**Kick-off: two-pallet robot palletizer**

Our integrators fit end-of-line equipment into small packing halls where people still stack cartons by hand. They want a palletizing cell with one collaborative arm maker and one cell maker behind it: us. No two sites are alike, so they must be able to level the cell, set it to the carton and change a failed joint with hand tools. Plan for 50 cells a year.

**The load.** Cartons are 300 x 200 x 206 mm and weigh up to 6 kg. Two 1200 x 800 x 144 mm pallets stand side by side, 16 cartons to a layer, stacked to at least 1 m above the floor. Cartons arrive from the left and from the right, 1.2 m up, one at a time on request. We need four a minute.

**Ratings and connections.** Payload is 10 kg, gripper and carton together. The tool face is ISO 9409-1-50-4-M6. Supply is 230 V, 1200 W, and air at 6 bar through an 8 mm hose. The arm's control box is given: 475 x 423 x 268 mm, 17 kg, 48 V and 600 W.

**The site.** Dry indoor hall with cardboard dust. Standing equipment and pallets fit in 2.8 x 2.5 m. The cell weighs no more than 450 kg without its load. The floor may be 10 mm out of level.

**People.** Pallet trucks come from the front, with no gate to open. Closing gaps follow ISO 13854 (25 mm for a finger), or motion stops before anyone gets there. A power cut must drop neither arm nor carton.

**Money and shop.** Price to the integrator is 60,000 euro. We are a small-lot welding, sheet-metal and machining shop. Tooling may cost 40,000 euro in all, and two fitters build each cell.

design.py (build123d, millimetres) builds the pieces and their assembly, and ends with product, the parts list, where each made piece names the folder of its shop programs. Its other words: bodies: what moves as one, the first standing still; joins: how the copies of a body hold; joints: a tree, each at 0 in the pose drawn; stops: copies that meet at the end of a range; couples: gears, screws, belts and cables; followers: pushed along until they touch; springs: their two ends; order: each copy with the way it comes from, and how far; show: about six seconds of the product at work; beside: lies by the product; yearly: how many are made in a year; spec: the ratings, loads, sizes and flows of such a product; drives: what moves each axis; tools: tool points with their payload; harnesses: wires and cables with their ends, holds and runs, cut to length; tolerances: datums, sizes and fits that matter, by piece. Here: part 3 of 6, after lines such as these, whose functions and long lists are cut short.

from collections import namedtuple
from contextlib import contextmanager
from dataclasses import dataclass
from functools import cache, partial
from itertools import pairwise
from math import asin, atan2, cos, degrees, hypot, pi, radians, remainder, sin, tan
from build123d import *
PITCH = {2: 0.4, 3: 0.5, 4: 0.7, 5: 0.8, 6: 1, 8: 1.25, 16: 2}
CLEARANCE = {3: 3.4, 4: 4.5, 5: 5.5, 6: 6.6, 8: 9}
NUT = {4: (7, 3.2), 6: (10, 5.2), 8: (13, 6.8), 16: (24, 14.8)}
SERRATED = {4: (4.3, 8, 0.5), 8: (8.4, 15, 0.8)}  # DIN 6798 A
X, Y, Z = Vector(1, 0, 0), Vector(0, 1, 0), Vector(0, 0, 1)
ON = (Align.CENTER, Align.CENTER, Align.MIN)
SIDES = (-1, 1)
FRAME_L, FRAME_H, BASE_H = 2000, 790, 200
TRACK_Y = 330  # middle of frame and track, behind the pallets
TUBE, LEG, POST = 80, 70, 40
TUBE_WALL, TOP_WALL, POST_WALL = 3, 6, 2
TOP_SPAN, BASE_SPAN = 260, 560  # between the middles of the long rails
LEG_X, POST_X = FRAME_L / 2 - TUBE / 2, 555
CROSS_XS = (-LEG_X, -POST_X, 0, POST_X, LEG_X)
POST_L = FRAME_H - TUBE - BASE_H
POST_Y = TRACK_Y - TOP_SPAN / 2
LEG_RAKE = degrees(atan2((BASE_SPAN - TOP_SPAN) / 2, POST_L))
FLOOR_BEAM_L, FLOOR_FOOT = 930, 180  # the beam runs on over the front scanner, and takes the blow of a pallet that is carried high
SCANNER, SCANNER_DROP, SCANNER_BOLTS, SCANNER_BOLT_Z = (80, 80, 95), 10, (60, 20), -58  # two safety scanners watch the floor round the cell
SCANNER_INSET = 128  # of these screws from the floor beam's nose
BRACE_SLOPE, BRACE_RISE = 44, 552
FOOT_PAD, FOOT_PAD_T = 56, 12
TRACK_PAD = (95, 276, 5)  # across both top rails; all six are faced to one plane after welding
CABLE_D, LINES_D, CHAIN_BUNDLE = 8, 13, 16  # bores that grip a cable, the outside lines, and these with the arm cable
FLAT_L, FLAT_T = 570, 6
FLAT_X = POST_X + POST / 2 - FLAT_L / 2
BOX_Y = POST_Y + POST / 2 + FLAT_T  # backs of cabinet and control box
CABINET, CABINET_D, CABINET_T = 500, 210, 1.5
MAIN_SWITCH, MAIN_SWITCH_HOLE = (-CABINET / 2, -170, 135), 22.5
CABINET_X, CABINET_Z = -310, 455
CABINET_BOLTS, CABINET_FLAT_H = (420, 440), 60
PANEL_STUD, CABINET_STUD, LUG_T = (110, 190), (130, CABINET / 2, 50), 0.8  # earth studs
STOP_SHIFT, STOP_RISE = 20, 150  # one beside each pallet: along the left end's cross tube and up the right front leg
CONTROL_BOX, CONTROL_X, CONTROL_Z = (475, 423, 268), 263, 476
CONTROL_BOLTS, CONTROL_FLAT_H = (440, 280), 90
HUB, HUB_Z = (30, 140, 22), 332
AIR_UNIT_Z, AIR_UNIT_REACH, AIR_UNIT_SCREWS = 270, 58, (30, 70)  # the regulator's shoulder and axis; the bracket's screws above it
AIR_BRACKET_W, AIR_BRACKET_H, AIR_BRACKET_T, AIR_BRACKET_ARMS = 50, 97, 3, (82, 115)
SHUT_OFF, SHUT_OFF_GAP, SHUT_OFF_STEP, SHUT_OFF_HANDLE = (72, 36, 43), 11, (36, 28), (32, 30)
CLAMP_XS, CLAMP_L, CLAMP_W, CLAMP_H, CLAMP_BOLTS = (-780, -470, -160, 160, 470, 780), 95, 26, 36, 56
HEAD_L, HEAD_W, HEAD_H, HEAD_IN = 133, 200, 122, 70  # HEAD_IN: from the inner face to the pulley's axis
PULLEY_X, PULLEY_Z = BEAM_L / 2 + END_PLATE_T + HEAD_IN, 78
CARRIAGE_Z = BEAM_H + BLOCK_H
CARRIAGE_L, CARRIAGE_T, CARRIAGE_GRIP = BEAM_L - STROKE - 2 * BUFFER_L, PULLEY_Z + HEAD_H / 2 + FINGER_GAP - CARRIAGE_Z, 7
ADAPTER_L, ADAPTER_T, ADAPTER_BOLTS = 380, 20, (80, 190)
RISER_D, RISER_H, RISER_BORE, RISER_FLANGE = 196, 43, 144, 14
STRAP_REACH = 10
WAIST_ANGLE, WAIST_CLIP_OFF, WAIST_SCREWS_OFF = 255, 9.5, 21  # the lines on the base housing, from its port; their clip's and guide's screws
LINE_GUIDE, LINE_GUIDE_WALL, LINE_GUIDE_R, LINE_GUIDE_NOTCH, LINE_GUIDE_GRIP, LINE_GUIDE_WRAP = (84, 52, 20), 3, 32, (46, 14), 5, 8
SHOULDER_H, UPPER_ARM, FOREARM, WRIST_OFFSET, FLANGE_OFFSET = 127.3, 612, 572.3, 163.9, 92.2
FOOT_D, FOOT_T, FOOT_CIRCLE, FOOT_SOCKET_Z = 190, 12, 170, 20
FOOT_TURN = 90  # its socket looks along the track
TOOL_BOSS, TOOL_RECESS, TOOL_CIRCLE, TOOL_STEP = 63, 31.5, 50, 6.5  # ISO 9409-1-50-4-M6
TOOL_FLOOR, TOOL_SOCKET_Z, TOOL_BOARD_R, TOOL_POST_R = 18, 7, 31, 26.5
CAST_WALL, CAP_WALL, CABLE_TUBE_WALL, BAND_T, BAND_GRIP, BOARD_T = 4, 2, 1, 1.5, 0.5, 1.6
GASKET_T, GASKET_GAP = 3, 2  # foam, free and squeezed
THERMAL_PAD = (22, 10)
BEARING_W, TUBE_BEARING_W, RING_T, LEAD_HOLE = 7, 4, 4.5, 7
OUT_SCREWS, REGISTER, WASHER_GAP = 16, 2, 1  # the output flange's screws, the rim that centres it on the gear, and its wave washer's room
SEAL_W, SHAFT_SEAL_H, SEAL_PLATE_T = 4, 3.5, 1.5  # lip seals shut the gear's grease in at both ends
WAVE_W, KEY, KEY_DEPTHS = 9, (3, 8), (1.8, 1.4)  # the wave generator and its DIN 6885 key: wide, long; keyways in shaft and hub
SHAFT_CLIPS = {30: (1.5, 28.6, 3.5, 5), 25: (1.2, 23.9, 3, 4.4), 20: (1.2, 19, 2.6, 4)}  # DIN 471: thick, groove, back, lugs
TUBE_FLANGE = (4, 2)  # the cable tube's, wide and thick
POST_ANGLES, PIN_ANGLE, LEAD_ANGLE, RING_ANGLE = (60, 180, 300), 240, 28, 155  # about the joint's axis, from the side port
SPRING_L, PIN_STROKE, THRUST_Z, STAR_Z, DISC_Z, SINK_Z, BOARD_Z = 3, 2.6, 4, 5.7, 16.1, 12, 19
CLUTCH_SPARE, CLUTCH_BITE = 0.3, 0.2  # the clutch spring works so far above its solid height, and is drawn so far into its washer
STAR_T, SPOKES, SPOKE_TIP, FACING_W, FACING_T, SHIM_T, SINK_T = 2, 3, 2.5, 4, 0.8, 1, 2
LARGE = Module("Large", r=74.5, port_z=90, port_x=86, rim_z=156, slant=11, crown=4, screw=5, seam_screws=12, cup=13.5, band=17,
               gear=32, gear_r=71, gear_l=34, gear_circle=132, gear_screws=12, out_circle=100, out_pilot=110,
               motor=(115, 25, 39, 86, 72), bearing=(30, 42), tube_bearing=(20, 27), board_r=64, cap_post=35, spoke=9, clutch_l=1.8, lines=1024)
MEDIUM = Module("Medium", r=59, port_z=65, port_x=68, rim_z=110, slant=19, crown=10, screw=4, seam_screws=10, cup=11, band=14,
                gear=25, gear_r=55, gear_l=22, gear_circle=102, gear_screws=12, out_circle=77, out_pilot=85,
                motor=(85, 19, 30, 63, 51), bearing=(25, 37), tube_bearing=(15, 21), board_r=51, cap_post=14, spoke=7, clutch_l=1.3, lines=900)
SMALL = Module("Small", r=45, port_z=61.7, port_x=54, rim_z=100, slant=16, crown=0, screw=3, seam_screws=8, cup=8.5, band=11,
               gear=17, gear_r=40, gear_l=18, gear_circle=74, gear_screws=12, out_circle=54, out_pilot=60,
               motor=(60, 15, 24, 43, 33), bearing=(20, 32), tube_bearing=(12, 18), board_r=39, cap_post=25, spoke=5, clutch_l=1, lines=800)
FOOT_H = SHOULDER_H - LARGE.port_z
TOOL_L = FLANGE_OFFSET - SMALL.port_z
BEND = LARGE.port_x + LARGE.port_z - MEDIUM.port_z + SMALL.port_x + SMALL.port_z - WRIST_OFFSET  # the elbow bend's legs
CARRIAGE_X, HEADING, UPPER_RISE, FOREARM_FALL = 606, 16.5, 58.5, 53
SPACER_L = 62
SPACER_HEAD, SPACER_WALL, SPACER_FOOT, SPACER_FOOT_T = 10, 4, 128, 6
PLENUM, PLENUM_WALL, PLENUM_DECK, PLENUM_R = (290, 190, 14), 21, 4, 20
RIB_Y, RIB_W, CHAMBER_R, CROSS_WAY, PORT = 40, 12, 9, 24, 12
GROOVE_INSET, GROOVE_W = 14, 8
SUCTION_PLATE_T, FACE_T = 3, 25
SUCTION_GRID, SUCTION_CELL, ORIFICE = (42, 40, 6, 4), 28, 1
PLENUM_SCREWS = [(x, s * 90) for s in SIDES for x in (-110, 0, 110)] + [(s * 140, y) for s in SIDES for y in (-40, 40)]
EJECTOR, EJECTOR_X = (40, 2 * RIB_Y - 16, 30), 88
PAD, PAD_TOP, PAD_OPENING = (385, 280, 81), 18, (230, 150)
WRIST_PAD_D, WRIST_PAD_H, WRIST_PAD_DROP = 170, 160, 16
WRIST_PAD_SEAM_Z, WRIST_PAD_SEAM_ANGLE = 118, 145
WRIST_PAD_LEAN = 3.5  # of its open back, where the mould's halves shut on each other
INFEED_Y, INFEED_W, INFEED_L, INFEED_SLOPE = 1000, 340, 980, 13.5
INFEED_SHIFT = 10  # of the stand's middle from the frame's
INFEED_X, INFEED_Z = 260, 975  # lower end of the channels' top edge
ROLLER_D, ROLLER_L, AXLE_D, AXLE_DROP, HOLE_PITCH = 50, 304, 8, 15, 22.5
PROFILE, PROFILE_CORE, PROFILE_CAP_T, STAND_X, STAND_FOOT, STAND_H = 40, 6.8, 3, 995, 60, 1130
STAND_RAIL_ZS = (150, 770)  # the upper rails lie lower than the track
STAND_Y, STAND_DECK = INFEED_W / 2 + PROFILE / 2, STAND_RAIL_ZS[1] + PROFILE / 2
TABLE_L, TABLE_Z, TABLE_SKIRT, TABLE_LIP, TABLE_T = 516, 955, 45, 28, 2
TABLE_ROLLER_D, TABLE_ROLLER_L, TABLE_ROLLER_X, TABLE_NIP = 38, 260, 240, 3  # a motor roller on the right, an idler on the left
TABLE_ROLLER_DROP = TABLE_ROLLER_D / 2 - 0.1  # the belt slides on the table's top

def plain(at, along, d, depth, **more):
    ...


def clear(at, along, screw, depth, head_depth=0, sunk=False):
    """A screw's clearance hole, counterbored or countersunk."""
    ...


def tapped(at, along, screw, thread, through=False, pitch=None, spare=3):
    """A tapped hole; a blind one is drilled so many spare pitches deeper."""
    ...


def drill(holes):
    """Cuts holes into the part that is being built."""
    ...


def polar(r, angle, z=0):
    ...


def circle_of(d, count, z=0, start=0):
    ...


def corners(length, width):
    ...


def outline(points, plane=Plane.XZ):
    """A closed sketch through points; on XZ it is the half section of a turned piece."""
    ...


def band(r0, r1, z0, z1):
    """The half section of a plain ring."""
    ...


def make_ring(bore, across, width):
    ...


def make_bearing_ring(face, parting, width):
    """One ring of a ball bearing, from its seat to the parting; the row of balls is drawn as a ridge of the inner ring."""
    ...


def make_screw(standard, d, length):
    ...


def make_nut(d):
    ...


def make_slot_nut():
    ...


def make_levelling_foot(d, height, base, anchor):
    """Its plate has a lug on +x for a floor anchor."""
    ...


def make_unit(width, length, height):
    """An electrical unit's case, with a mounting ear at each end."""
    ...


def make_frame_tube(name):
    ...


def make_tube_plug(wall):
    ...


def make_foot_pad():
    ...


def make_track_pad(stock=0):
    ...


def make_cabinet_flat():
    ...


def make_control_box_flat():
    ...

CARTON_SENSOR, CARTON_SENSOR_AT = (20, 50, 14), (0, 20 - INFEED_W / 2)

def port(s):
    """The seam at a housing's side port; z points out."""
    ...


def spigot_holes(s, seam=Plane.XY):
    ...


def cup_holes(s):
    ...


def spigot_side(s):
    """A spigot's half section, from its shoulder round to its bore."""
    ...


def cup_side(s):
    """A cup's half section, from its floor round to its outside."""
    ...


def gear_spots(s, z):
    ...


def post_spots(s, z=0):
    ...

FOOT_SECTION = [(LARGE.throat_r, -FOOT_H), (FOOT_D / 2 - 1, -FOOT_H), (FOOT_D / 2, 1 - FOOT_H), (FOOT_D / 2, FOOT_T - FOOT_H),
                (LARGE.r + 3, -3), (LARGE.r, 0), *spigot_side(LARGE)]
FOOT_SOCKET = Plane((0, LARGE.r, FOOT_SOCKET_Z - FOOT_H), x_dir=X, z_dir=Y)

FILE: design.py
def foot_holes():
    bolts = [plain(at, -Z, 8.5, FOOT_H, head=16, head_depth=FOOT_H - FOOT_T) for at in circle_of(FOOT_CIRCLE, 4, 0, 45)]
    pins = [plain(at, Z, 8.02, 9, through=False, ream=True) for at in circle_of(FOOT_CIRCLE, 2, -FOOT_H)]
    sunk = FOOT_D / 2 - LARGE.r
    socket = tapped(FOOT_SOCKET.origin + Y * sunk, -Y, 16, FOOT_D / 2 - LARGE.throat_r, through=True, pitch=1.5)._replace(head=24, head_depth=sunk)
    return bolts + pins + [socket] + spigot_holes(LARGE)


def make_foot():
    with BuildPart() as foot:
        revolve(outline(FOOT_SECTION), Axis.Z)
        drill(foot_holes())
    return foot.part


TOOL_SECTION = [(0, TOOL_STEP - TOOL_L), (TOOL_RECESS / 2, TOOL_STEP - TOOL_L), (TOOL_RECESS / 2, 0.5 - TOOL_L), (TOOL_RECESS / 2 + 0.5, -TOOL_L),
                (TOOL_BOSS / 2 - 0.5, -TOOL_L), (TOOL_BOSS / 2, 0.5 - TOOL_L), (TOOL_BOSS / 2, TOOL_STEP - TOOL_L),
                (SMALL.port_r - 1, TOOL_STEP - TOOL_L), (SMALL.port_r, TOOL_STEP + 1 - TOOL_L), (SMALL.port_r, 0), *spigot_side(SMALL),
                (SMALL.throat_r, -TOOL_FLOOR), (0, -TOOL_FLOOR)]
TOOL_SOCKET = Plane((0, SMALL.port_r, -TOOL_SOCKET_Z), x_dir=X, z_dir=Y)
TOOL_POSTS = circle_of(2 * TOOL_POST_R, 2, -TOOL_FLOOR)
TOOL_PIN = (0, TOOL_CIRCLE / 2)


def tool_flange_holes():
    face = [tapped(at, Z, 6, 7.5) for at in circle_of(TOOL_CIRCLE, 4, -TOOL_L, 45)] + [plain((*TOOL_PIN, -TOOL_L), Z, 6, 7, through=False, ream=True)]
    socket = tapped(TOOL_SOCKET.origin, -Y, 8, SMALL.port_r - SMALL.throat_r, through=True, pitch=1)
    return face + [tapped(at, -Z, 3, 6.5) for at in TOOL_POSTS] + [socket] + spigot_holes(SMALL)


def make_tool_flange():
    with BuildPart() as flange:
        revolve(outline(TOOL_SECTION), Axis.Z)
        drill(tool_flange_holes())
    return flange.part


def make_strap(across):
    """A strap round a tube, with a saddle for the outside lines on +x."""
    with BuildPart() as strap:
        with BuildSketch():
            Circle(across / 2 + 4)
            with Locations((across / 2 + STRAP_REACH, 0)):
                RectangleRounded(22, 22, 7)
                Circle(LINES_D / 2, mode=Mode.SUBTRACT)
            with Locations((0, -across / 2 - 4)):
                RectangleRounded(20, 10, 3)  # buckle
            Circle(across / 2, mode=Mode.SUBTRACT)
        extrude(amount=8, both=True)
    return strap.part


LINE_GUIDE_HOLES = [clear(polar(LARGE.r + LINE_GUIDE[2], s * WAIST_SCREWS_OFF), polar(-1, s * WAIST_SCREWS_OFF), 4, LINE_GUIDE[2], LINE_GUIDE[2] - LINE_GUIDE_GRIP) for s in SIDES]


def make_line_guide():
    """It bridges the outside lines under their clip on the base housing: whichever way the base turns, they bend over a round cheek"""
    width, height, thick = LINE_GUIDE
    top, passage = LINE_GUIDE_NOTCH[1] / 2, thick - LINE_GUIDE_WALL
    with BuildPart() as funnel:
        with BuildSketch(Plane.YZ):
            with Locations((0, -top)):
                Rectangle(2 * width, height, align=(Align.CENTER, Align.MAX))
                with GridLocations(2 * LINE_GUIDE_R + LINES_D + 2, 0, 2, 1):
                    Circle(LINE_GUIDE_R, mode=Mode.SUBTRACT)
        extrude(amount=2 * LARGE.r)
        Cylinder(LARGE.r + passage, 3 * height, rotation=(0, 0, 180), mode=Mode.INTERSECT)
    with BuildPart() as guide:
        with BuildSketch(Plane.YZ):
            with Locations((0, top - height / 2)):
                RectangleRounded(width, height, 5)
            Rectangle(*LINE_GUIDE_NOTCH, mode=Mode.SUBTRACT)
        extrude(amount=2 * LARGE.r)
        Cylinder(LARGE.r + thick, 3 * height, rotation=(0, 0, 180), mode=Mode.INTERSECT)
        Cylinder(LARGE.r + 0.1, 3 * height, rotation=(0, 0, 180), mode=Mode.SUBTRACT)
        split(bisect_by=Plane.YZ.offset(LARGE.r - LINE_GUIDE_WRAP))  # clear of the port's blend
        add(funnel.part, mode=Mode.SUBTRACT)
        drill(LINE_GUIDE_HOLES)
    return guide.part


# ================================================================ Arm: inside a joint


def output_flange_section(s):
    """As turned, before the gear's register is milled."""
    journal, seat, bore, face, end = s.journal_r, s.bearing[1] / 2 + 0.005, s.tube_r + 0.02, s.out_z + REGISTER, s.out_z + 8.5
    recess = s.out_circle / 2 + s.screw + 1  # for the screws' heads
    return [(bore, s.web_z + 0.5), (bore + 0.5, s.web_z), (recess, s.web_z), (recess, s.cup), *cup_side(s), (s.port_r, s.band), (journal, s.band),
            (journal, face - 1), (journal - 0.5, face), (s.hub_r, face), (s.hub_r, end - 0.5), (s.hub_r - 0.5, end),
            (seat + 0.4, end), (seat, end - 0.4), (seat, s.out_z), (bore + 0.3, s.out_z), (bore, s.out_z - 0.3)]


def output_spots(s, z):
    return circle_of(s.out_circle, OUT_SCREWS, z)


def output_flange_holes(s):
    return [clear(at, Z, s.screw, s.out_z - s.web_z) for at in output_spots(s, s.web_z)] + cup_holes(s)


def register_radii(s):
    """The recess that the circular spline's face and pilot sit in."""
    return s.hub_r + 1, s.out_pilot / 2 + 0.015


def make_output_flange(s):
    (inner, outer), face = register_radii(s), s.out_z + REGISTER
    with BuildPart() as flange:
        revolve(outline(output_flange_section(s)), Axis.Z)
        revolve(outline([(inner, face), (inner, s.out_z), (outer, s.out_z), (outer, face - 0.3), (outer + 0.3, face)]), Axis.Z, mode=Mode.SUBTRACT)
        drill(output_flange_holes(s))
    return flange.part


def motor_carrier_section(s):
    """Its mouth takes the seal plate, and centres on the gear. The bearing's seat leaves room for the bond."""
    can, mouth, bore, seat = s.stator_r + 2.5, s.stator_r + 1.02, s.stator_r + 0.03, s.bearing[1] / 2 + 0.01
    ledge, wall = s.stack_z + s.motor[1], s.back_z - 5
    return [(mouth + 0.3, s.gear_z), (s.gear_r, s.gear_z), (s.gear_r, s.seat_z - 0.4), (s.gear_r - 0.4, s.seat_z), (can, s.seat_z),
            (can, s.back_z - 1), (can - 1, s.back_z), (seat + 2, s.back_z), (seat + 2, s.back_z + 5), (seat - 1.5, s.back_z + 5),
            (seat - 1.5, s.back_z + THRUST_Z), (seat, s.back_z + THRUST_Z), (seat, wall + 0.5), (seat + 0.5, wall), (s.stator_r - 1, wall),
            (s.stator_r - 1, ledge), (bore, ledge), (bore, s.seat_z + 0.3), (bore + 0.3, s.seat_z), (mouth, s.seat_z), (mouth, s.gear_z + 0.3)]


def motor_carrier_holes(s):
    return ([clear(at, Z, s.screw, 3) for at in gear_spots(s, s.gear_z)] + [tapped(at, -Z, 3, 5, through=True) for at in post_spots(s, s.back_z)]
            + [plain(polar(s.pin_r, PIN_ANGLE, s.back_z), -Z, 8, 5, ream=True),
               plain(polar(s.stator_r + 2.5, LEAD_ANGLE, s.back_z - 9), -polar(1, LEAD_ANGLE), LEAD_HOLE, 4)])


def lead_groove(s):
    """The motor's leads lie in it while the carrier passes the housing's neck."""
    return polar(s.stator_r + 3.5, LEAD_ANGLE, s.back_z - 9)


def make_motor_carrier(s):
    with BuildPart() as carrier:
        revolve(outline(motor_carrier_section(s)), Axis.Z)
        drill(motor_carrier_holes(s))
        with Locations(lead_groove(s)):
            Cylinder(LEAD_HOLE / 2, 10, align=ON, mode=Mode.SUBTRACT)
    return carrier.part


def seal_plate_section(s):
    """The wall between gear and motor; z = 0 lies on the carrier's shoulder, and the shaft seal stands on it."""
    r, nest, bore, t = s.stator_r + 1, s.land_r + SHAFT_SEAL_H, s.land_r + 1.5, SEAL_PLATE_T
    return [(bore, -t), (r, -t), (r, -0.3), (r - 0.3, 0), (nest + 2.5, 0), (nest + 2.5, SEAL_W + 0.5), (nest + 0.3, SEAL_W + 0.5), (nest, SEAL_W), (nest, 0), (bore, 0)]


def make_seal_plate(s):
    with BuildPart() as plate:
        revolve(outline(seal_plate_section(s)), Axis.Z)
    return plate.part


def rotor_shaft_section(s, stock=0):
    """Without the circlip's groove. The wave generator's seat is 0.03 tight. stock: what is ground off journals, seats and the seal's hardened land."""
    nest, land, collar = s.tube_bearing[1] / 2 + 0.01, s.land_r + stock, s.motor[4] / 2 + 1.5
    bore, journal, seat, hub = s.tube_bearing[1] / 2 - 1.5, s.shaft_r + 0.005 + stock, s.wave_r + 0.015 + stock, s.motor[4] / 2 - 0.02 + stock
    front, stop, ledge, end = s.out_z + WASHER_GAP, s.wave_z + WAVE_W, s.stack_z + s.motor[1], s.shaft_z
    return [(bore, front), (journal - 0.4, front), (journal, front + 0.4), (journal, front + BEARING_W), (seat - 0.3, front + BEARING_W),
            (seat, front + BEARING_W + 0.5), (seat, stop), (land - 0.3, stop), (land, stop + 1), (land, s.stack_z), (hub - 0.5, s.stack_z),
            (hub, s.stack_z + 0.5), (hub, ledge), (collar, ledge), (collar, ledge + 2), (seat, ledge + 2),
            (seat, s.back_z - 3), (journal, s.back_z - 3), (journal, end - 0.6), (journal - 0.3, end),
            (nest + 0.3, end), (nest, end - 0.3), (nest, end - TUBE_BEARING_W), (bore, end - TUBE_BEARING_W)]


def clip_groove(s):
    """Across, from and to."""
    thick, across, *_ = SHAFT_CLIPS[s.bearing[0]]
    return across, s.clip_z - thick - 0.1, s.clip_z


def key_seat(s):
    return Plane((s.wave_r - KEY_DEPTHS[0], 0, s.wave_z + WAVE_W / 2), x_dir=Z, z_dir=X)


def make_key():
    with BuildPart() as key:
        with BuildSketch():
            SlotOverall(KEY[1], KEY[0])
        extrude(amount=KEY[0])
    return key.part


def make_rotor_shaft(s):
    across, *flanks = clip_groove(s)
    with BuildPart() as shaft:
        revolve(outline(rotor_shaft_section(s)), Axis.Z)
        revolve(outline(band(across / 2, s.wave_r, *flanks)), Axis.Z, mode=Mode.SUBTRACT)
        add(key_seat(s) * make_key(), mode=Mode.SUBTRACT)
    return shaft.part


def cable_tube_section(s):
    """Its flange squares it to the output; its far end slides into a ball bearing in the rotor shaft; both mouths are eased for the wires."""
    r, bore, rim_r, front = s.tube_r - 0.01, s.tube_r - CABLE_TUBE_WALL, s.tube_r + TUBE_FLANGE[0], s.web_z - TUBE_FLANGE[1]
    return [(bore + 1.5, front), (rim_r, front), (rim_r, s.web_z), (r, s.web_z), (r, s.tube_z - 0.6), (r - 0.3, s.tube_z), (bore + 0.4, s.tube_z),
            (bore, s.tube_z - 0.7), (bore, front + 1.5), (bore + 0.4, front + 0.4)]


def make_cable_tube(s):
    with BuildPart() as tube:
        revolve(outline(cable_tube_section(s)), Axis.Z)
    return tube.part


def make_star_wheel(s, stock=0):
    """Light, with tapered spokes that spring: they take up the wheel's own energy when the pin catches it."""
    hub = s.clutch_r + 5
    with BuildPart() as wheel:
        with BuildSketch() as star:
            with PolarLocations(0, SPOKES, PIN_ANGLE + 180 / SPOKES):
                Polygon((hub - 1, -s.spoke / 2), (s.star_r, -SPOKE_TIP / 2), (s.star_r, SPOKE_TIP / 2), (hub - 1, s.spoke / 2), align=None)
            Circle(hub)
            fillet([v for v in star.vertices() if hypot(v.X, v.Y) < hub + 1 and abs(v.Y) > 0.1], 4)
            Circle(s.clutch_r - stock, mode=Mode.SUBTRACT)
        extrude(amount=STAR_T)
    return wheel.part


def clutch_hub_section(s):
    """It stands on the rear bearing's inner ring; the star wheel turns on its neck and rubs on its flange."""
    bore, foot, rim_r, neck, top = s.shaft_r + 0.025, s.shaft_r + 1.7, s.shaft_r + FACING_W, s.clutch_r - 0.03, STAR_Z + STAR_T - 0.3
    return [(bore + 0.3, THRUST_Z), (foot, THRUST_Z), (foot, THRUST_Z + 0.4), (rim_r, THRUST_Z + 0.4), (rim_r, STAR_Z), (neck, STAR_Z), (neck, top - 0.3),
            (neck - 0.3, top), (bore, top), (bore, THRUST_Z + 0.3)]


def make_clutch_hub(s):
    with BuildPart() as hub:
        revolve(outline(clutch_hub_section(s)), Axis.Z)
    return hub.part


def make_clutch_spring(s):
    inner, outer, rise, solid = s.shaft_r + 0.3, s.shaft_r + FACING_W, CLUTCH_SPARE + CLUTCH_BITE, s.clutch_l - CLUTCH_SPARE
    with BuildPart() as spring:  # its nested turns as one dished ring, without their four waves
        revolve(outline([(inner, rise), (outer, 0), (outer, solid), (inner, rise + solid)]), Axis.Z)
    return spring.part


def make_shaft_circlip(d):
    thick, across, back, lug = SHAFT_CLIPS[d]
    r, gap = across / 2, 4
    with BuildPart() as clip:
        with BuildSketch():
            with Locations((0, 0.2 * back)):
                Circle(r + 0.8 * back)
            Rectangle(3 * gap, r + lug, align=(Align.CENTER, Align.MAX))
            Circle(r + lug, mode=Mode.INTERSECT)
            Circle(r, mode=Mode.SUBTRACT)
            Rectangle(gap, 2 * r, align=(Align.CENTER, Align.MAX), mode=Mode.SUBTRACT)
            with Locations(*[(side * gap, -r - lug / 2) for side in SIDES]):
                Circle(1, mode=Mode.SUBTRACT)
        extrude(amount=thick)
    return clip.part


PIN_D, PIN_END, PIN_TOP = 3.97, -6.5, 8
PIN_BUSH_SECTION = [(2, PIN_END), (5, PIN_END), (5, -5), (4.015, -5), (4.015, -0.4), (3.85, 0), (3.2, 0), (3.2, SPRING_L - 0.6), (2.9, SPRING_L - 0.3), (2, SPRING_L - 0.3)]
PLUNGER_TIP = PIN_TOP - SINK_Z - SINK_T  # it only pushes on the pin's top; the spring brings both back
BRAKE_SPRING = {"wire": 0.4, "outer": 7.5, "active_coils": 3, "free_length": 7, "fitted_length": SPRING_L}  # 0.3 to 1 N


def brake_pin_section(stock=0):
    """stock: what is left on its shank for grinding."""
    r = PIN_D / 2
    return [(0, PIN_END), (r - 0.3, PIN_END), (r + stock, PIN_END + 0.3 + stock), (r + stock, SPRING_L), (4, SPRING_L), (4, SPRING_L + 2), (r, SPRING_L + 2),
            (r, PIN_TOP - 0.3), (r - 0.3, PIN_TOP), (0, PIN_TOP)]


def make_brake_pin():
    with BuildPart() as pin:
        revolve(outline(brake_pin_section()), Axis.Z)
    return pin.part


def make_pin_bush():
    with BuildPart() as bush:
        revolve(outline(PIN_BUSH_SECTION), Axis.Z)
    return bush.part


def make_brake_spring():
    return make_ring(BRAKE_SPRING["outer"] - 2 * BRAKE_SPRING["wire"], BRAKE_SPRING["outer"], SPRING_L)


def make_solenoid():
    with BuildPart() as solenoid:
        revolve(outline([(1.55, -3), (3, -3), (3, 0), (5.5, 0), (5.5, 14), (0, 14), (0, 10 + PIN_STROKE), (2.55, 10 + PIN_STROKE), (2.55, 3), (1.55, 3)]), Axis.Z)
    return solenoid.part


def make_solenoid_plunger():
    with BuildPart() as plunger:
        revolve(outline([(0, PLUNGER_TIP), (1.5, PLUNGER_TIP), (1.5, 3), (2.5, 3), (2.5, 10), (0, 10)]), Axis.Z)
    return plunger.part


def sink_holes(s):
    return [tapped(polar(s.pin_r, PIN_ANGLE, SINK_T), -Z, 6, SINK_T, through=True, pitch=0.5)]


def make_heat_sink_plate(s):
    with BuildPart() as plate:
        with BuildSketch():
            Circle(s.board_r)
            split(bisect_by=Plane.YZ.offset(s.board_flat), keep=Keep.BOTTOM)
            Circle(s.shaft_r + 8, mode=Mode.SUBTRACT)
            with Locations(*post_spots(s)):
                Circle(CLEARANCE[3] / 2, mode=Mode.SUBTRACT)
        extrude(amount=SINK_T)
        drill(sink_holes(s))
    return plate.part


def drive_board_blank(s):
    with BuildPart() as board:
        with BuildSketch():
            Circle(s.board_r)
            split(bisect_by=Plane.YZ.offset(s.board_flat), keep=Keep.BOTTOM)
            Circle(s.tube_r + 1, mode=Mode.SUBTRACT)
            with Locations(polar(s.pin_r, PIN_ANGLE)):
                Circle(6, mode=Mode.SUBTRACT)
            with Locations(*post_spots(s)):
                Circle(1.6, mode=Mode.SUBTRACT)
        extrude(amount=BOARD_T)
    return board.part


def make_drive_board(s):
    x, y = drive_plugs(s)["J3"]
    with BuildPart() as board:
        add(drive_board_blank(s))
        if s is LARGE:
            with Locations(*[(x + side * 10.87, y + 6.03) for side in SIDES]):
                Hole(1.5)  # the pegs of a Mega-Fit 2 x 3 header
    return board.part


def bridge_spot(s):
    """The middle of the six MOSFETs on a drive board; the elbow's lie where its sloping cap leaves the motor plug's leads room to bend."""
    return 1 if s is MEDIUM else -8, s.board_r - (28 if s is LARGE else 20)


def thermal_pad_spot(s):
    """Under the MOSFETs, outside the motor encoder's disc."""
    x, y = bridge_spot(s)
    return x, max(y, s.shaft_r + 8 + THERMAL_PAD[1] / 2)


def drive_plugs(s):
    """The middles of a drive board's sockets: bus in, bus out, motor, brake."""
    x, y = bridge_spot(s)
    return {"J1": (s.board_flat - 7, 9), "J2": (s.board_flat - 7, -9), "J3": (x + 1, y + 11.7), "J4": (-9, 7 - s.board_r)}


def make_thermal_pad():
    with BuildPart() as pad:
        Box(*THERMAL_PAD, BOARD_Z - SINK_Z - SINK_T + 0.3, align=ON)
    return pad.part


def make_tool_board():
    with BuildPart() as board:
        Cylinder(TOOL_BOARD_R, BOARD_T, align=ON)
        with PolarLocations(TOOL_POST_R, len(TOOL_POSTS)):
            Hole(1.6)
    return board.part


def make_flexspline(s):
    """The gear's held side: the hat-shaped flexspline on the crossed roller bearing's outer ring."""
    inner, pilot, top = s.neck_r - 1, s.stator_r + 1, s.seat_z - SEAL_PLATE_T - 0.2
    with BuildPart() as spline:
        revolve(outline([(inner, s.ring_z), (s.gear_r, s.ring_z), (s.gear_r, s.gear_z), (pilot, s.gear_z), (pilot, top),
                         (pilot - 2, top), (pilot - 2, s.gear_z), (s.spline_r - 0.6, s.gear_z), (s.spline_r - 0.6, s.wave_z),
                         (s.spline_r, s.wave_z), (s.spline_r, s.gear_z - 1), (inner, s.gear_z - 1)]), Axis.Z)
        drill([clear(at, Z, s.screw, s.gear_l) for at in gear_spots(s, s.ring_z)])
    return spline.part


def make_circular_spline(s):
    """The gear's output: the circular spline in the crossed roller bearing's inner ring."""
    bore, pilot, race = s.spline_r + 0.2, s.out_pilot / 2, s.neck_r - 1.05
    with BuildPart() as spline:
        revolve(outline([(bore, s.out_z), (pilot - 0.3, s.out_z), (pilot, s.out_z + 0.3), (pilot, s.ring_z), (race, s.ring_z), (race, s.gear_z - 1.1),
                         (bore, s.gear_z - 1.1)]), Axis.Z)
        drill([plain(at, Z, s.screw, 2 * s.screw + 2, through=False) for at in output_spots(s, s.out_z)])
    return spline.part


def make_wave_generator(s):
    with BuildPart() as wave:
        add(make_seated_ring(2 * s.wave_r, 2 * s.spline_r - 1.3, WAVE_W))
        Box(s.wave_r + KEY_DEPTHS[1], KEY[0], WAVE_W, align=(Align.MIN, Align.CENTER, Align.MIN), mode=Mode.SUBTRACT)
    return wave.part


def make_seated_ring(bore, across, width):
    """A ring with broken edges, so that it seats against a turned shoulder."""
    with BuildPart() as ring:
        revolve(outline(band(bore / 2, across / 2, 0, width)), Axis.Z)
        chamfer(ring.edges().filter_by(GeomType.CIRCLE), 0.3)
    return ring.part


def stator_slots(s):
    with BuildSketch() as slots:
        with PolarLocations((s.motor[0] + s.motor[3]) / 4 - 0.7, 18):
            Rectangle((s.motor[0] - s.motor[3]) / 2 - 4, s.motor[3] / 11)
    return slots.sketch


def make_stator_stack(s):
    with BuildPart() as stack:
        add(make_seated_ring(s.motor[3], s.motor[0], s.motor[1]))
        extrude(stator_slots(s), s.motor[1], mode=Mode.SUBTRACT)
    return stack.part


def make_windings(s):
    over = (s.motor[2] - s.motor[1]) / 2
    with BuildPart() as windings:
        extrude(stator_slots(s), s.motor[1])
        for z in (-over, s.motor[1]):
            revolve(outline(band(s.motor[3] / 2 + 0.5, s.stator_r - 2, z, z + over)), Axis.Z)
    return windings.part


def make_encoder_disc(s):
    with BuildPart() as disc:
        r, top = s.shaft_r, s.back_z + DISC_Z - s.clip_z
        revolve(outline([(r + 0.02, 0), (r + 3, 0), (r + 3, top - 1), (r + 7, top - 1), (r + 7, top), (r + 0.02, top)]), Axis.Z)
    return disc.part


def ring_hole(s):
    return plain(polar(s.ring_r, RING_ANGLE, RING_T / 2), -polar(1, RING_ANGLE), 3, s.ring_r - s.tube_r)


def make_encoder_ring(s):
    with BuildPart() as ring:
        add(make_seated_ring(2 * s.tube_r, 2 * s.ring_r, RING_T))
        drill([ring_hole(s)])
    return ring.part


def make_lip_seal(shaft_r, r):
    """Its lip points to +z."""
    with BuildPart() as seal:
        revolve(outline([(r - 0.3, 0), (r, 0.3), (r, SEAL_W - 0.3), (r - 0.3, SEAL_W), (r - 1.2, SEAL_W), (r - 1.2, 1), (shaft_r, 2.2), (shaft_r, 1.2), (r - 1.6, 0)]), Axis.Z)
    return seal.part


# ================================================================ Gripper

SPACER_SECTION = [(12, -SPACER_HEAD), (SMALL.port_r - SPACER_WALL, -SPACER_HEAD), (SMALL.port_r - SPACER_WALL, -SPACER_L), (SPACER_FOOT / 2, -SPACER_L),
                  (SPACER_FOOT / 2, SPACER_FOOT_T - SPACER_L), (SMALL.port_r + 2, SPACER_FOOT_T - SPACER_L), (SMALL.port_r, SPACER_FOOT_T + 2 - SPACER_L),
                  (SMALL.port_r, -1), (SMALL.port_r - 1, 0), (TOOL_RECESS / 2 - 0.02, 0), (TOOL_RECESS / 2 - 0.02, 3.5), (TOOL_RECESS / 2 - 0.52, 4), (12, 4)]
SPACER_SCREWS = corners(2 * RIB_Y, 2 * RIB_Y)
SPACER_CLIP_HOLE = tapped((-SMALL.port_r, 0, -SPACER_HEAD / 2), X, 5, 8)  # for the clip that takes the outside lines' pull


def spacer_holes():
    return ([clear((*at, SPACER_FOOT_T - SPACER_L), -Z, 5, SPACER_FOOT_T) for at in SPACER_SCREWS]
            + [clear(at, -Z, 6, SPACER_HEAD) for at in circle_of(TOOL_CIRCLE, 4, 0, 45)] + [plain((*TOOL_PIN, 0), -Z, 6.1, SPACER_HEAD), SPACER_CLIP_HOLE])


def make_gripper_spacer():
    with BuildPart() as spacer:
        revolve(outline(SPACER_SECTION), Axis.Z)
        drill(spacer_holes())
    return spacer.part


def plenum_holes():
    """Every screw ends blind in a rib or in the rim; only the ejector's port opens into the chambers."""
    top = [tapped(at, -Z, 5, 8) for at in SPACER_SCREWS] + [tapped((EJECTOR_X, s * RIB_Y), -Z, 4, 8) for s in SIDES]
    return top + [plain((EJECTOR_X, 0), -Z, PORT, PLENUM_DECK, head=18, head_depth=1.6)] + [tapped((*at, -PLENUM[2]), Z, 3, 8) for at in PLENUM_SCREWS]


def plenum_chambers():
    """Middle, length and width of the three chambers, and of the way across the ribs."""
    length, edge, rib = PLENUM[0] - 2 * PLENUM_WALL, PLENUM[1] / 2 - PLENUM_WALL, RIB_Y + RIB_W / 2
    return [(0, 0, length, 2 * RIB_Y - RIB_W), *[(0, s * (edge + rib) / 2, length, edge - rib) for s in SIDES], (0, 0, CROSS_WAY, edge + rib)]


def gasket_ring(width):
    with BuildSketch() as ring:
        for inset, mode in ((GROOVE_INSET - width / 2, Mode.ADD), (GROOVE_INSET + width / 2, Mode.SUBTRACT)):
            RectangleRounded(PLENUM[0] - 2 * inset, PLENUM[1] - 2 * inset, PLENUM_R - inset, mode=mode)
    return ring.sketch


def make_plenum():
    underside = Plane.XY.offset(-PLENUM[2])
    with BuildPart() as plenum:
        with BuildSketch(underside):
            RectangleRounded(*PLENUM[:2], PLENUM_R)
        extrude(amount=PLENUM[2])
        with BuildSketch(underside):
            for x, y, length, width in plenum_chambers():
                with Locations((x, y)):
                    RectangleRounded(length, width, CHAMBER_R)
        extrude(amount=PLENUM[2] - PLENUM_DECK, mode=Mode.SUBTRACT)
        extrude(underside * gasket_ring(GROOVE_W), GASKET_GAP, mode=Mode.SUBTRACT)
        drill(plenum_holes())
    return plenum.part


def make_plenum_gasket():
    with BuildPart() as gasket:
        extrude(gasket_ring(GROOVE_W - 1), GASKET_T)
    return gasket.part


def make_ejector():
    with BuildPart() as ejector:
        add(make_unit(*EJECTOR))
        drill([plain((0, 0), Z, PORT, 10, through=False)])
    return ejector.part


def suction_plate_holes():
    return ([plain(at.position, Z, ORIFICE, SUCTION_PLATE_T) for at in GridLocations(*SUCTION_GRID).local_locations]
            + [clear(at, Z, 3, SUCTION_PLATE_T, sunk=True) for at in PLENUM_SCREWS])


def make_suction_plate():
    with BuildPart() as plate:
        with BuildSketch():
            RectangleRounded(*PLENUM[:2], PLENUM_R)
        extrude(amount=SUCTION_PLATE_T)
        drill(suction_plate_holes())
    return plate.part


def make_suction_face():
    with BuildPart() as face:
        with BuildSketch():
            RectangleRounded(*PLENUM[:2], PLENUM_R)
            with GridLocations(*SUCTION_GRID):
                Circle(SUCTION_CELL / 2, mode=Mode.SUBTRACT)
        extrude(amount=FACE_T)
    return face.part


def gripper_pad_skin():
    with BuildPart() as skin:
        with BuildSketch():
            RectangleRounded(*PAD[:2], 18)
        extrude(amount=PAD[2], taper=1)
        fillet(skin.edges().group_by(Axis.Z)[-1], 12)
    return skin.part


def make_gripper_pad():
    """z = 0 is its lower rim."""
    ledge = PAD_TOP + PAD[2] - SPACER_L
    with BuildPart() as pad:
        add(gripper_pad_skin())
        with BuildSketch():
            RectangleRounded(PLENUM[0] + 4, PLENUM[1] + 4, PLENUM_R)
        extrude(amount=ledge, taper=1.5, mode=Mode.SUBTRACT)
        with BuildSketch():
            RectangleRounded(*PAD_OPENING, 30)
        extrude(amount=PAD[2], taper=1.5, mode=Mode.SUBTRACT)
    return pad.part


def wrist_pad_skin():
    with BuildPart() as skin:
        with BuildSketch():
            Circle(WRIST_PAD_D / 2 + 1)
        extrude(amount=WRIST_PAD_SEAM_Z, taper=1)
        with BuildSketch(Plane.XY.offset(WRIST_PAD_SEAM_Z)):  # the lid sits a step back, which makes the seam round the hood
            Circle(WRIST_PAD_D / 2 - 2)
        extrude(amount=WRIST_PAD_H - WRIST_PAD_SEAM_Z, taper=1)
        split(bisect_by=Plane((SMALL.port_x + 2, 0, 0), z_dir=X.rotate(Axis.Y, -WRIST_PAD_LEAN)), keep=Keep.BOTTOM)
        fillet(skin.edges().group_by(Axis.Z)[-1], 5)
        with Locations(Rot(0, 0, WRIST_PAD_SEAM_ANGLE) * Pos(WRIST_PAD_D / 2 + 1, 0) * Rot(0, -1, 45)):
            Box(2.6, 2.6, 3 * WRIST_PAD_H, mode=Mode.SUBTRACT)  # upright seam
    return skin.part


def make_wrist_pad():
    """A hood over the last joint, open toward its side port; z = 0 is its lower rim."""
    s = SMALL
    with BuildPart() as pad:
        add(wrist_pad_skin())
        top, skirt = WRIST_PAD_DROP + s.length, WRIST_PAD_DROP + s.mouth_z + 2
        revolve(outline([(0, 0), (76, 0), (75, skirt), (s.r + 3, skirt), (s.r + 1.2, top), (0, top)]), Axis.Z, mode=Mode.SUBTRACT)
        extrude(outline([(-s.r - 1, 0), (s.r + 1, 0), (s.r - 1, top), (1 - s.r, top)], Plane.YZ), WRIST_PAD_D, mode=Mode.SUBTRACT)
    return pad.part


# ================================================================ Layout: every copy's place, body and step of assembly

PIECES, SHAPES, PLACES, EARTH_STUDS = {}, {}, {}, {}
BODIES, JOINS, STEPS = {"frame": []}, [], [[]]
JOINTS, DRIVES, COUPLES, FOLLOWERS, STOPS, SPRINGS = [], [], [], [], [], []
STEEL, SHEET, ZINC_SHEET = "mild steel S235", "steel DC01", "galvanised steel DX51D"
ALUMINIUM, EXTRUDED, ALUMINIUM_SHEET = "aluminium 6061-T6", "aluminium 6063-T6", "aluminium 5052-H32"
ANTHRACITE, PALE, GREY, BLUE, RED = "#33393d paint", "#c9ccc4 paint", "#6e726e paint", "#9cc4e0 paint", "#c9281e plastic"
BRIGHT, BRONZE = "aluminium", "phosphor bronze"
SCREW_NAMES = {"ISO4762": "Cap screw M", "ISO7380": "Button screw M", "ISO10642": "Countersunk screw M", "ISO4026": "Set screw M", "TAPPING": "Tapping screw "}


def made(name, material, finish, make, *sizes, **more):
    PIECES[name], SHAPES[name] = {"folder": name.lower().replace(" ", "_"), "material": material, "finish": finish, **more}, partial(make, *sizes)
    return name


def bought(name, what, finish, grams, make, *sizes, **more):
    PIECES[name], SHAPES[name] = {"bought": what, "finish": finish, **({"grams": grams} if grams else {}), **more}, partial(make, *sizes)
    return name


def thread(d, at, along, length, male=False, pitch=None):
    return {"male": male, "d": d, "pitch": pitch or PITCH[d], "from": Vector(at), "to": Vector(at) + Vector(along) * length}


def seat(at, z=Z, x=None):
    return Plane(Vector(at), x_dir=x, z_dir=z).location


def point(frame, *at):
    return (frame * Pos(Vector(*at))).position


def way_of(frame, way=Z):
    return point(frame, way) - frame.position


def put(name, body, places, way=Z, travel=60, together=False, **how):
    """Adds copies of a piece as one step of the assembly, or to the step before; gives their names."""
    names = []
    for at in places if isinstance(places, list) else [places]:
        PLACES.setdefault(name, []).append(at)
        names.append(f"{name}-{len(PLACES[name])}")
    BODIES.setdefault(body, []).extend(names)
    if together:
        STEPS[-1][-1]["put"] += names
    else:
        STEPS[-1].append({"put": list(names), **(how or ({"from": way, "travel": travel} if STEPS[-1] else {}))})
    return names if isinstance(places, list) else names[0]


def fit(name, body, places, travel=30):
    """Adds copies that each come down their own z axis."""
    names, last = [], None
    for at in places:
        way = way_of(at)
        names.append(put(name, body, at, way, travel, together=last is not None and (way - last).length < 1e-6))
        last = way
    return names


def screw_piece(standard, d, length, locked=False):
    size = f"{d}x{length}"
    return bought(SCREW_NAMES[standard] + size + ", thread lock" * locked, f"{standard} {'' if standard == 'TAPPING' else 'M'}{size}", "zinc steel", 0, make_screw, standard, d, length)


def screws(standard, d, length, body, places, room=5, shaken=False):
    """Those that move with the robot or are shaken go in with thread lock."""
    return fit(screw_piece(standard, d, length, shaken or body != "frame"), body, places, length + room)


def nut_piece(d):
    return bought(f"Nut M{d}", f"ISO4032 M{d}", "zinc steel", 0, make_nut, d)


def nuts(d, places, travel=30):
    return fit(nut_piece(d), "frame", places, travel)


def serrated_washers(d, places):
    what = f"serrated lock washer DIN 6798 A {SERRATED[d][0]}"
    return fit(bought(f"Serrated washer M{d}", what, "zinc steel", d * d / 80, make_ring, *SERRATED[d], material="spring steel"), "frame", places)


def earth_stud(name, face, wall):
    """A screw through a wall, with a washer that bites through the coat; the lug lies between its two nuts."""
    lug = face * Pos(0, 0, SERRATED[4][2] + NUT[4][1])
    fit(bought("Earth stud", "ISO7380 M4x12", "zinc steel", 0, make_screw, "ISO7380", 4, 12), "frame", [face * Pos(0, 0, -wall) * FLIP])
    serrated_washers(4, [face])
    EARTH_STUDS[name] = *nuts(4, [face * Pos(0, 0, SERRATED[4][2])]), lug
    nuts(4, [lug * Pos(0, 0, LUG_T)])  # it comes off again when the wire is laid


def heads(frame, holes):
    """Where the screws of these clearance holes bear."""
    return [frame * seat(h.at + h.along * h.head_depth, -h.along) for h in holes]


def slot_nuts(places, travel=800):
    name = bought("Slot nut", "T-slot nut for profile, slot 8, M6, roll-in with ball", "zinc steel", 8, make_slot_nut, material="steel", threads=[thread(6, (0, 0, 2), -Z, 6.5)])
    return [put(name, "frame", at * Pos(0, 0, -3), way_of(at, X), travel) for at in places]


def bearing(what, sizes, grams, at, inner_body, outer_body, way, finish="steel"):
    bore, across, width = sizes
    label, split_d = f"Bearing {bore}x{across}", bore + 0.32 * (across - bore)
    inner = put(bought(f"{label} inner ring", what, "steel", round(grams / 3), make_bearing_ring, bore, split_d, width), inner_body, at, way, 80)
    outer = put(bought(f"{label} outer ring", what, finish, round(2 * grams / 3), make_bearing_ring, across, split_d + 0.1, width), outer_body, at, together=True)
    return inner, outer


def lip_seal(name, shaft_r, r):
    what = f"rotary lip seal {2 * shaft_r:g} x {2 * r:g} x {SEAL_W}, NBR"
    return bought(name, what, "black rubber", round(r / 9), make_lip_seal, shaft_r, r, material="rubber NBR")  # its rim and lip are drawn as squeezed


def join(kind, copy, *others):
    JOINS.extend([copy, other, kind] for other in others)


@contextmanager
def group(name, way=Z, travel=100):
    """What is put inside is built aside first, and then fitted as one."""
    STEPS.append([])
    yield
    steps = STEPS.pop()
    STEPS[-1] += [{"group": name, "steps": steps}, {"put": [f"@{name}"], "from": way, "travel": travel}]


def hinge(name, on, moves, at, axis, **more):
    JOINTS.append({"name": name, "type": "hinge", "on": on, "moves": moves, "at": at, "axis": axis, **more})

def copies(name):
    shape = SHAPES[name]()
    return [at * shape for at in PLACES[name]]


LEGS = [seat((a * LEG_X, TRACK_Y + b * (BASE_SPAN + TOP_SPAN) / 4, BASE_H + POST_L / 2), b * X, Z.rotate(Axis.X, b * LEG_RAKE)) for a in SIDES for b in SIDES]
TRACK = Pos(0, TRACK_Y, FRAME_H + TRACK_PAD[2])
CARRIAGE = TRACK * Pos(CARRIAGE_X, 0, CARRIAGE_Z)
ADAPTER_TOP = CARRIAGE * Pos(0, 0, CARRIAGE_T + ADAPTER_T)
GEARHEAD = TRACK * seat((PULLEY_X, HEAD_W / 2, PULLEY_Z), Y, X)
SERVO = GEARHEAD * Pos(0, 0, 110)
CABINET_AT, CONTROL_AT = seat((CABINET_X, BOX_Y, CABINET_Z), Y, X), seat((CONTROL_X, BOX_Y, CONTROL_Z), Y, X)
LID_AT = CABINET_AT * seat((0, 0, CABINET_D), -Z, X)
PANEL_AT = CABINET_AT * Pos(0, 0, CABINET_T + NUT[8][1])
MAIN_SWITCH_AT = CABINET_AT * seat(MAIN_SWITCH, -X, Z)
STATIONS = [seat((-FRAME_L / 2, TRACK_Y + STOP_SHIFT, FRAME_H - TUBE / 2), -X, Z), LEGS[2] * seat((STOP_RISE, 0, -LEG / 2), -Z, Y)]
HUB_AT, AIR_UNIT_AT = seat((POST / 2, POST_Y, HUB_Z), X, Y), seat((-POST_X - POST / 2, POST_Y, AIR_UNIT_Z), Z, -X)
REGULATOR_AT, SHUT_OFF_AT = AIR_UNIT_AT * Pos(AIR_UNIT_REACH, 0), AIR_UNIT_AT * Pos(SHUT_OFF_GAP, 0, AIR_BRACKET_H)
STAND = Pos(INFEED_SHIFT, INFEED_Y, 0)
SCANNER_SEATS = [seat((0, TRACK_Y - (BASE_SPAN + TUBE) / 2 - FLOOR_BEAM_L + SCANNER_INSET, BASE_H - TUBE), Z, -X),
                 STAND * seat((0, STAND_Y, STAND_RAIL_ZS[0] + PROFILE / 2), -Z, -X)]
SCANNERS = [SCANNER_SEATS[0], SCANNER_SEATS[1] * seat((0, 0, 2 * SCANNER_BOLT_Z), -Z, -X)]
STAND_HALVES = [STAND * Rot(0, 0, turn) for turn in (180, 0)]
LANES = [half * Pos(INFEED_X, 0, INFEED_Z) * Rot(0, -INFEED_SLOPE, 0) for half in STAND_HALVES]
LANE_SENSORS = [lane * seat((0, 0, -AXLE_DROP), X, Z) for lane in LANES]  # they see a carton leave its lane
TABLE = STAND * Pos(0, 0, TABLE_Z)
TABLE_ROLLERS = [TABLE * seat((s * TABLE_ROLLER_X, 0, -TABLE_ROLLER_DROP), Y, X) for s in SIDES]
CARTON_SENSOR_PLACE = TABLE * Pos(*CARTON_SENSOR_AT) * Rot(0, 0, 90)

AHEAD, LEFT = polar(1, HEADING - 90), polar(1, HEADING + 180)
UP_ARM = AHEAD * cos(radians(UPPER_RISE)) + Z * sin(radians(UPPER_RISE))
DOWN_ARM = AHEAD * cos(radians(FOREARM_FALL)) - Z * sin(radians(FOREARM_FALL))
FLIP = Rot(180, 0, 0)
FOOT = ADAPTER_TOP * Pos(0, 0, RISER_H + FOOT_H) * Rot(0, 0, FOOT_TURN)
J1 = seat(FOOT.position, Z, LEFT)
J2 = seat(point(J1, port(LARGE).origin), LEFT, UP_ARM)
J3 = seat(point(J2, UPPER_ARM, 0, LARGE.port_z - MEDIUM.port_z), LEFT, -UP_ARM)
ELBOW = seat(J3.position, LEFT, DOWN_ARM)
J4 = seat(point(ELBOW, FOREARM, 0, SMALL.port_z - BEND), -LEFT, -DOWN_ARM)
J5 = seat(J4.position + LEFT * SMALL.port_x + AHEAD * SMALL.port_z, -AHEAD, -LEFT)
J6 = seat(J5.position + AHEAD * SMALL.port_x - Z * SMALL.port_z, Z, -AHEAD)
TOOL = Pos(J6.position)
GRIPPER = TOOL * Pos(0, 0, -TOOL_L)
PLENUM_AT = GRIPPER * Pos(0, 0, -SPACER_L)
GRIPPER_L = SPACER_L + PLENUM[2] + SUCTION_PLATE_T + FACE_T

ArmJoint = namedtuple("ArmJoint", "name size frame out parent child housing axis angle")  # housing: the link that carries the motor
ARM = [
    ArmJoint("base", LARGE, J1, FOOT, "carriage", "shoulder link", "shoulder link", Z, HEADING),
    ArmJoint("shoulder", LARGE, J2, J1 * port(LARGE).location, "shoulder link", "upper arm", "upper arm", LEFT, UPPER_RISE),
    ArmJoint("elbow", MEDIUM, J3, ELBOW, "upper arm", "forearm", "upper arm", LEFT, -UPPER_RISE - FOREARM_FALL),
    ArmJoint("wrist 1", SMALL, J4, J5 * port(SMALL).location, "forearm", "wrist 1 link", "forearm", LEFT, FOREARM_FALL + 90),
    ArmJoint("wrist 2", SMALL, J5, J6 * port(SMALL).location, "wrist 1 link", "wrist 2 link", "wrist 1 link", AHEAD, -90),
    ArmJoint("wrist 3", SMALL, J6, TOOL, "wrist 2 link", "tool", "wrist 2 link", -Z, HEADING),
]
# N m of motor and gear, N m lasting and at peak and degrees a second of the joint, grams of motor and gear, rotor bearing, N of the brake's clutch spring
# A motor's figure is its lasting torque. Each is wound for its joint's full speed on 48 V, and its drive board limits it to the joint's peak.
# A gear's figure is its rating at 2000 rpm; its limits are 216, 108 and 51 N m on average, and 333, 157 and 70 at peak.
# The clutches slip at 4.9, 2.2 and 0.85 N m, 1.5 times the joint's peak: two faces of steel on dry bronze.
Rating = namedtuple("Rating", "motor gear rated peak speed motor_grams gear_grams bearing clutch")
RATINGS = {LARGE: Rating(4.3, 137, 216, 330, 120, 1150, 2600, 6806, 700),
           MEDIUM: Rating(2.0, 67, 100, 150, 180, 570, 1300, 6805, 370),
           SMALL: Rating(0.75, 31, 36, 56, 180, 240, 570, 6804, 170)}
PHASE_AMPS = {LARGE: 13.5, MEDIUM: 9, SMALL: 3.4}  # at the joint's lasting torque
STRAPS = [("upper arm", seat(point(J2, x, 0, LARGE.port_z), UP_ARM, UP_ARM.cross(LEFT) - LEFT * 0.1)) for x in (250, 495)]
STRAPS.append(("forearm", seat(point(ELBOW, 335, 0, -BEND), DOWN_ARM, LEFT.cross(DOWN_ARM) - LEFT * 0.3)))


def lay_out_frame():
    def tube(name, places, way=Z):
        return put(made(name, STEEL, ANTHRACITE, make_frame_tube, name), "frame", places, way, 100)

    low, high, middle = BASE_H - TUBE / 2, FRAME_H - TUBE / 2, BASE_H + POST_L / 2
    front = TRACK_Y - BASE_SPAN / 2 - TUBE / 2
    base = [tube("Base rail", Pos(0, TRACK_Y - BASE_SPAN / 2, low))]
    cross = tube("Base cross tube", [seat((x, TRACK_Y, low), Z, Y) for x in CROSS_XS], Y)
    base.append(tube("Base rail", Pos(0, TRACK_Y + BASE_SPAN / 2, low), Y))
    beam = tube("Floor beam", seat((0, front - FLOOR_BEAM_L / 2, low), Z, Y), -Y)
    feet = [(x, TRACK_Y + y) for x, y in corners(2 * LEG_X, BASE_SPAN)] + [(0, front - FLOOR_BEAM_L + FLOOR_FOOT)]
    pads = put(made("Foot pad", STEEL, ANTHRACITE, make_foot_pad), "frame", [Pos(*at, BASE_H - TUBE - FOOT_PAD_T) for at in feet], -Z)
    legs = [*tube("Frame leg", LEGS[:2]), tube("Station leg", LEGS[2]), tube("Frame leg", LEGS[3])]
    posts = tube("Side post", [seat((s * POST_X, POST_Y, middle), s * X, Z) for s in SIDES])
    posts.append(tube("Middle post", seat((0, POST_Y, middle), X, Z)))
    with group("top frame"):
        top = [tube("Front top rail", Pos(0, TRACK_Y - TOP_SPAN / 2, high))]
        first, *others = [seat((x, TRACK_Y, high), Z, Y) for x in CROSS_XS]
        ties = [tube("Station cross tube", first, Y), *tube("Top cross tube", others, Y)]
        top.append(tube("Rear top rail", Pos(0, TRACK_Y + TOP_SPAN / 2, high), Y))
    run = BRACE_RISE / tan(radians(BRACE_SLOPE))
    brace = tube("Brace", seat((0, POST_Y - TUBE / 2 - run / 2, BASE_H + BRACE_RISE / 2), X, Y.rotate(Axis.X, BRACE_SLOPE)))
    seats = put(made("Track pad", STEEL, ANTHRACITE, make_track_pad), "frame", [Pos(x, TRACK_Y, FRAME_H) for x in CLAMP_XS])
    for k in range(2):  # MAG fillet welds
        join("weld", base[k], *cross, *legs[k::2], *pads[k:4:2])
        join("weld", top[k], *ties, *legs[k::2], *seats)
    join("weld", beam, base[0], brace, pads[4])
    join("weld", top[0], brace, *posts)
    for post, under in zip(posts, (cross[1], cross[3], cross[2])):
        join("weld", post, under)
    for s, name, make, z, span in ((-1, "Cabinet flat", make_cabinet_flat, CABINET_Z, CABINET_BOLTS[1]), (1, "Control box flat", make_control_box_flat, CONTROL_Z, CONTROL_BOLTS[1])):
        for flat in fit(made(name, STEEL, ANTHRACITE, make), "frame", [seat((s * FLAT_X, BOX_Y - FLAT_T, z + k * span / 2), Y, X) for k in SIDES]):
            join("weld", flat, posts[s > 0], posts[2])
    for rails, wall, span, z in ((base, TUBE_WALL, BASE_SPAN, low), (top, TOP_WALL, TOP_SPAN, high)):
        plug = bought(f"Tube plug 80x{wall}", f"tube end plug for tube 80 x 80 x {wall}", "#2a2e31 plastic", 45, make_tube_plug, wall, material="LDPE")
        ends = [(rails[b > 0], seat((a * FRAME_L / 2, TRACK_Y + b * span / 2, z), a * X, Y)) for a in SIDES for b in SIDES]
        for rail, at in ends + [(beam, seat((0, front - FLOOR_BEAM_L, low), -Y, X))] * (rails is base):
            join("press", rail, *fit(plug, "frame", [at]))  # its ribs are drawn as squeezed
    nuts(16, [seat((*at, BASE_H - TUBE - FOOT_PAD_T), -Z) for at in feet])
    put(bought("Frame foot", "steel machine foot M16, 140 high, plate 80 with a lug for an M12 floor anchor", "zinc steel", 340, make_levelling_foot, 16, 140, 80, 13, material="steel",
               threads=[thread(16, (0, 0, 140), -Z, 105, True)]), "frame", [seat(at, Z, X * at[0] if at[0] else Y) for at in feet], -Z)


ENCLOSURE = "steel wall enclosure 500 x 500 x 210, IP66, hinged door with gasket and cam lock, cut-outs to order"
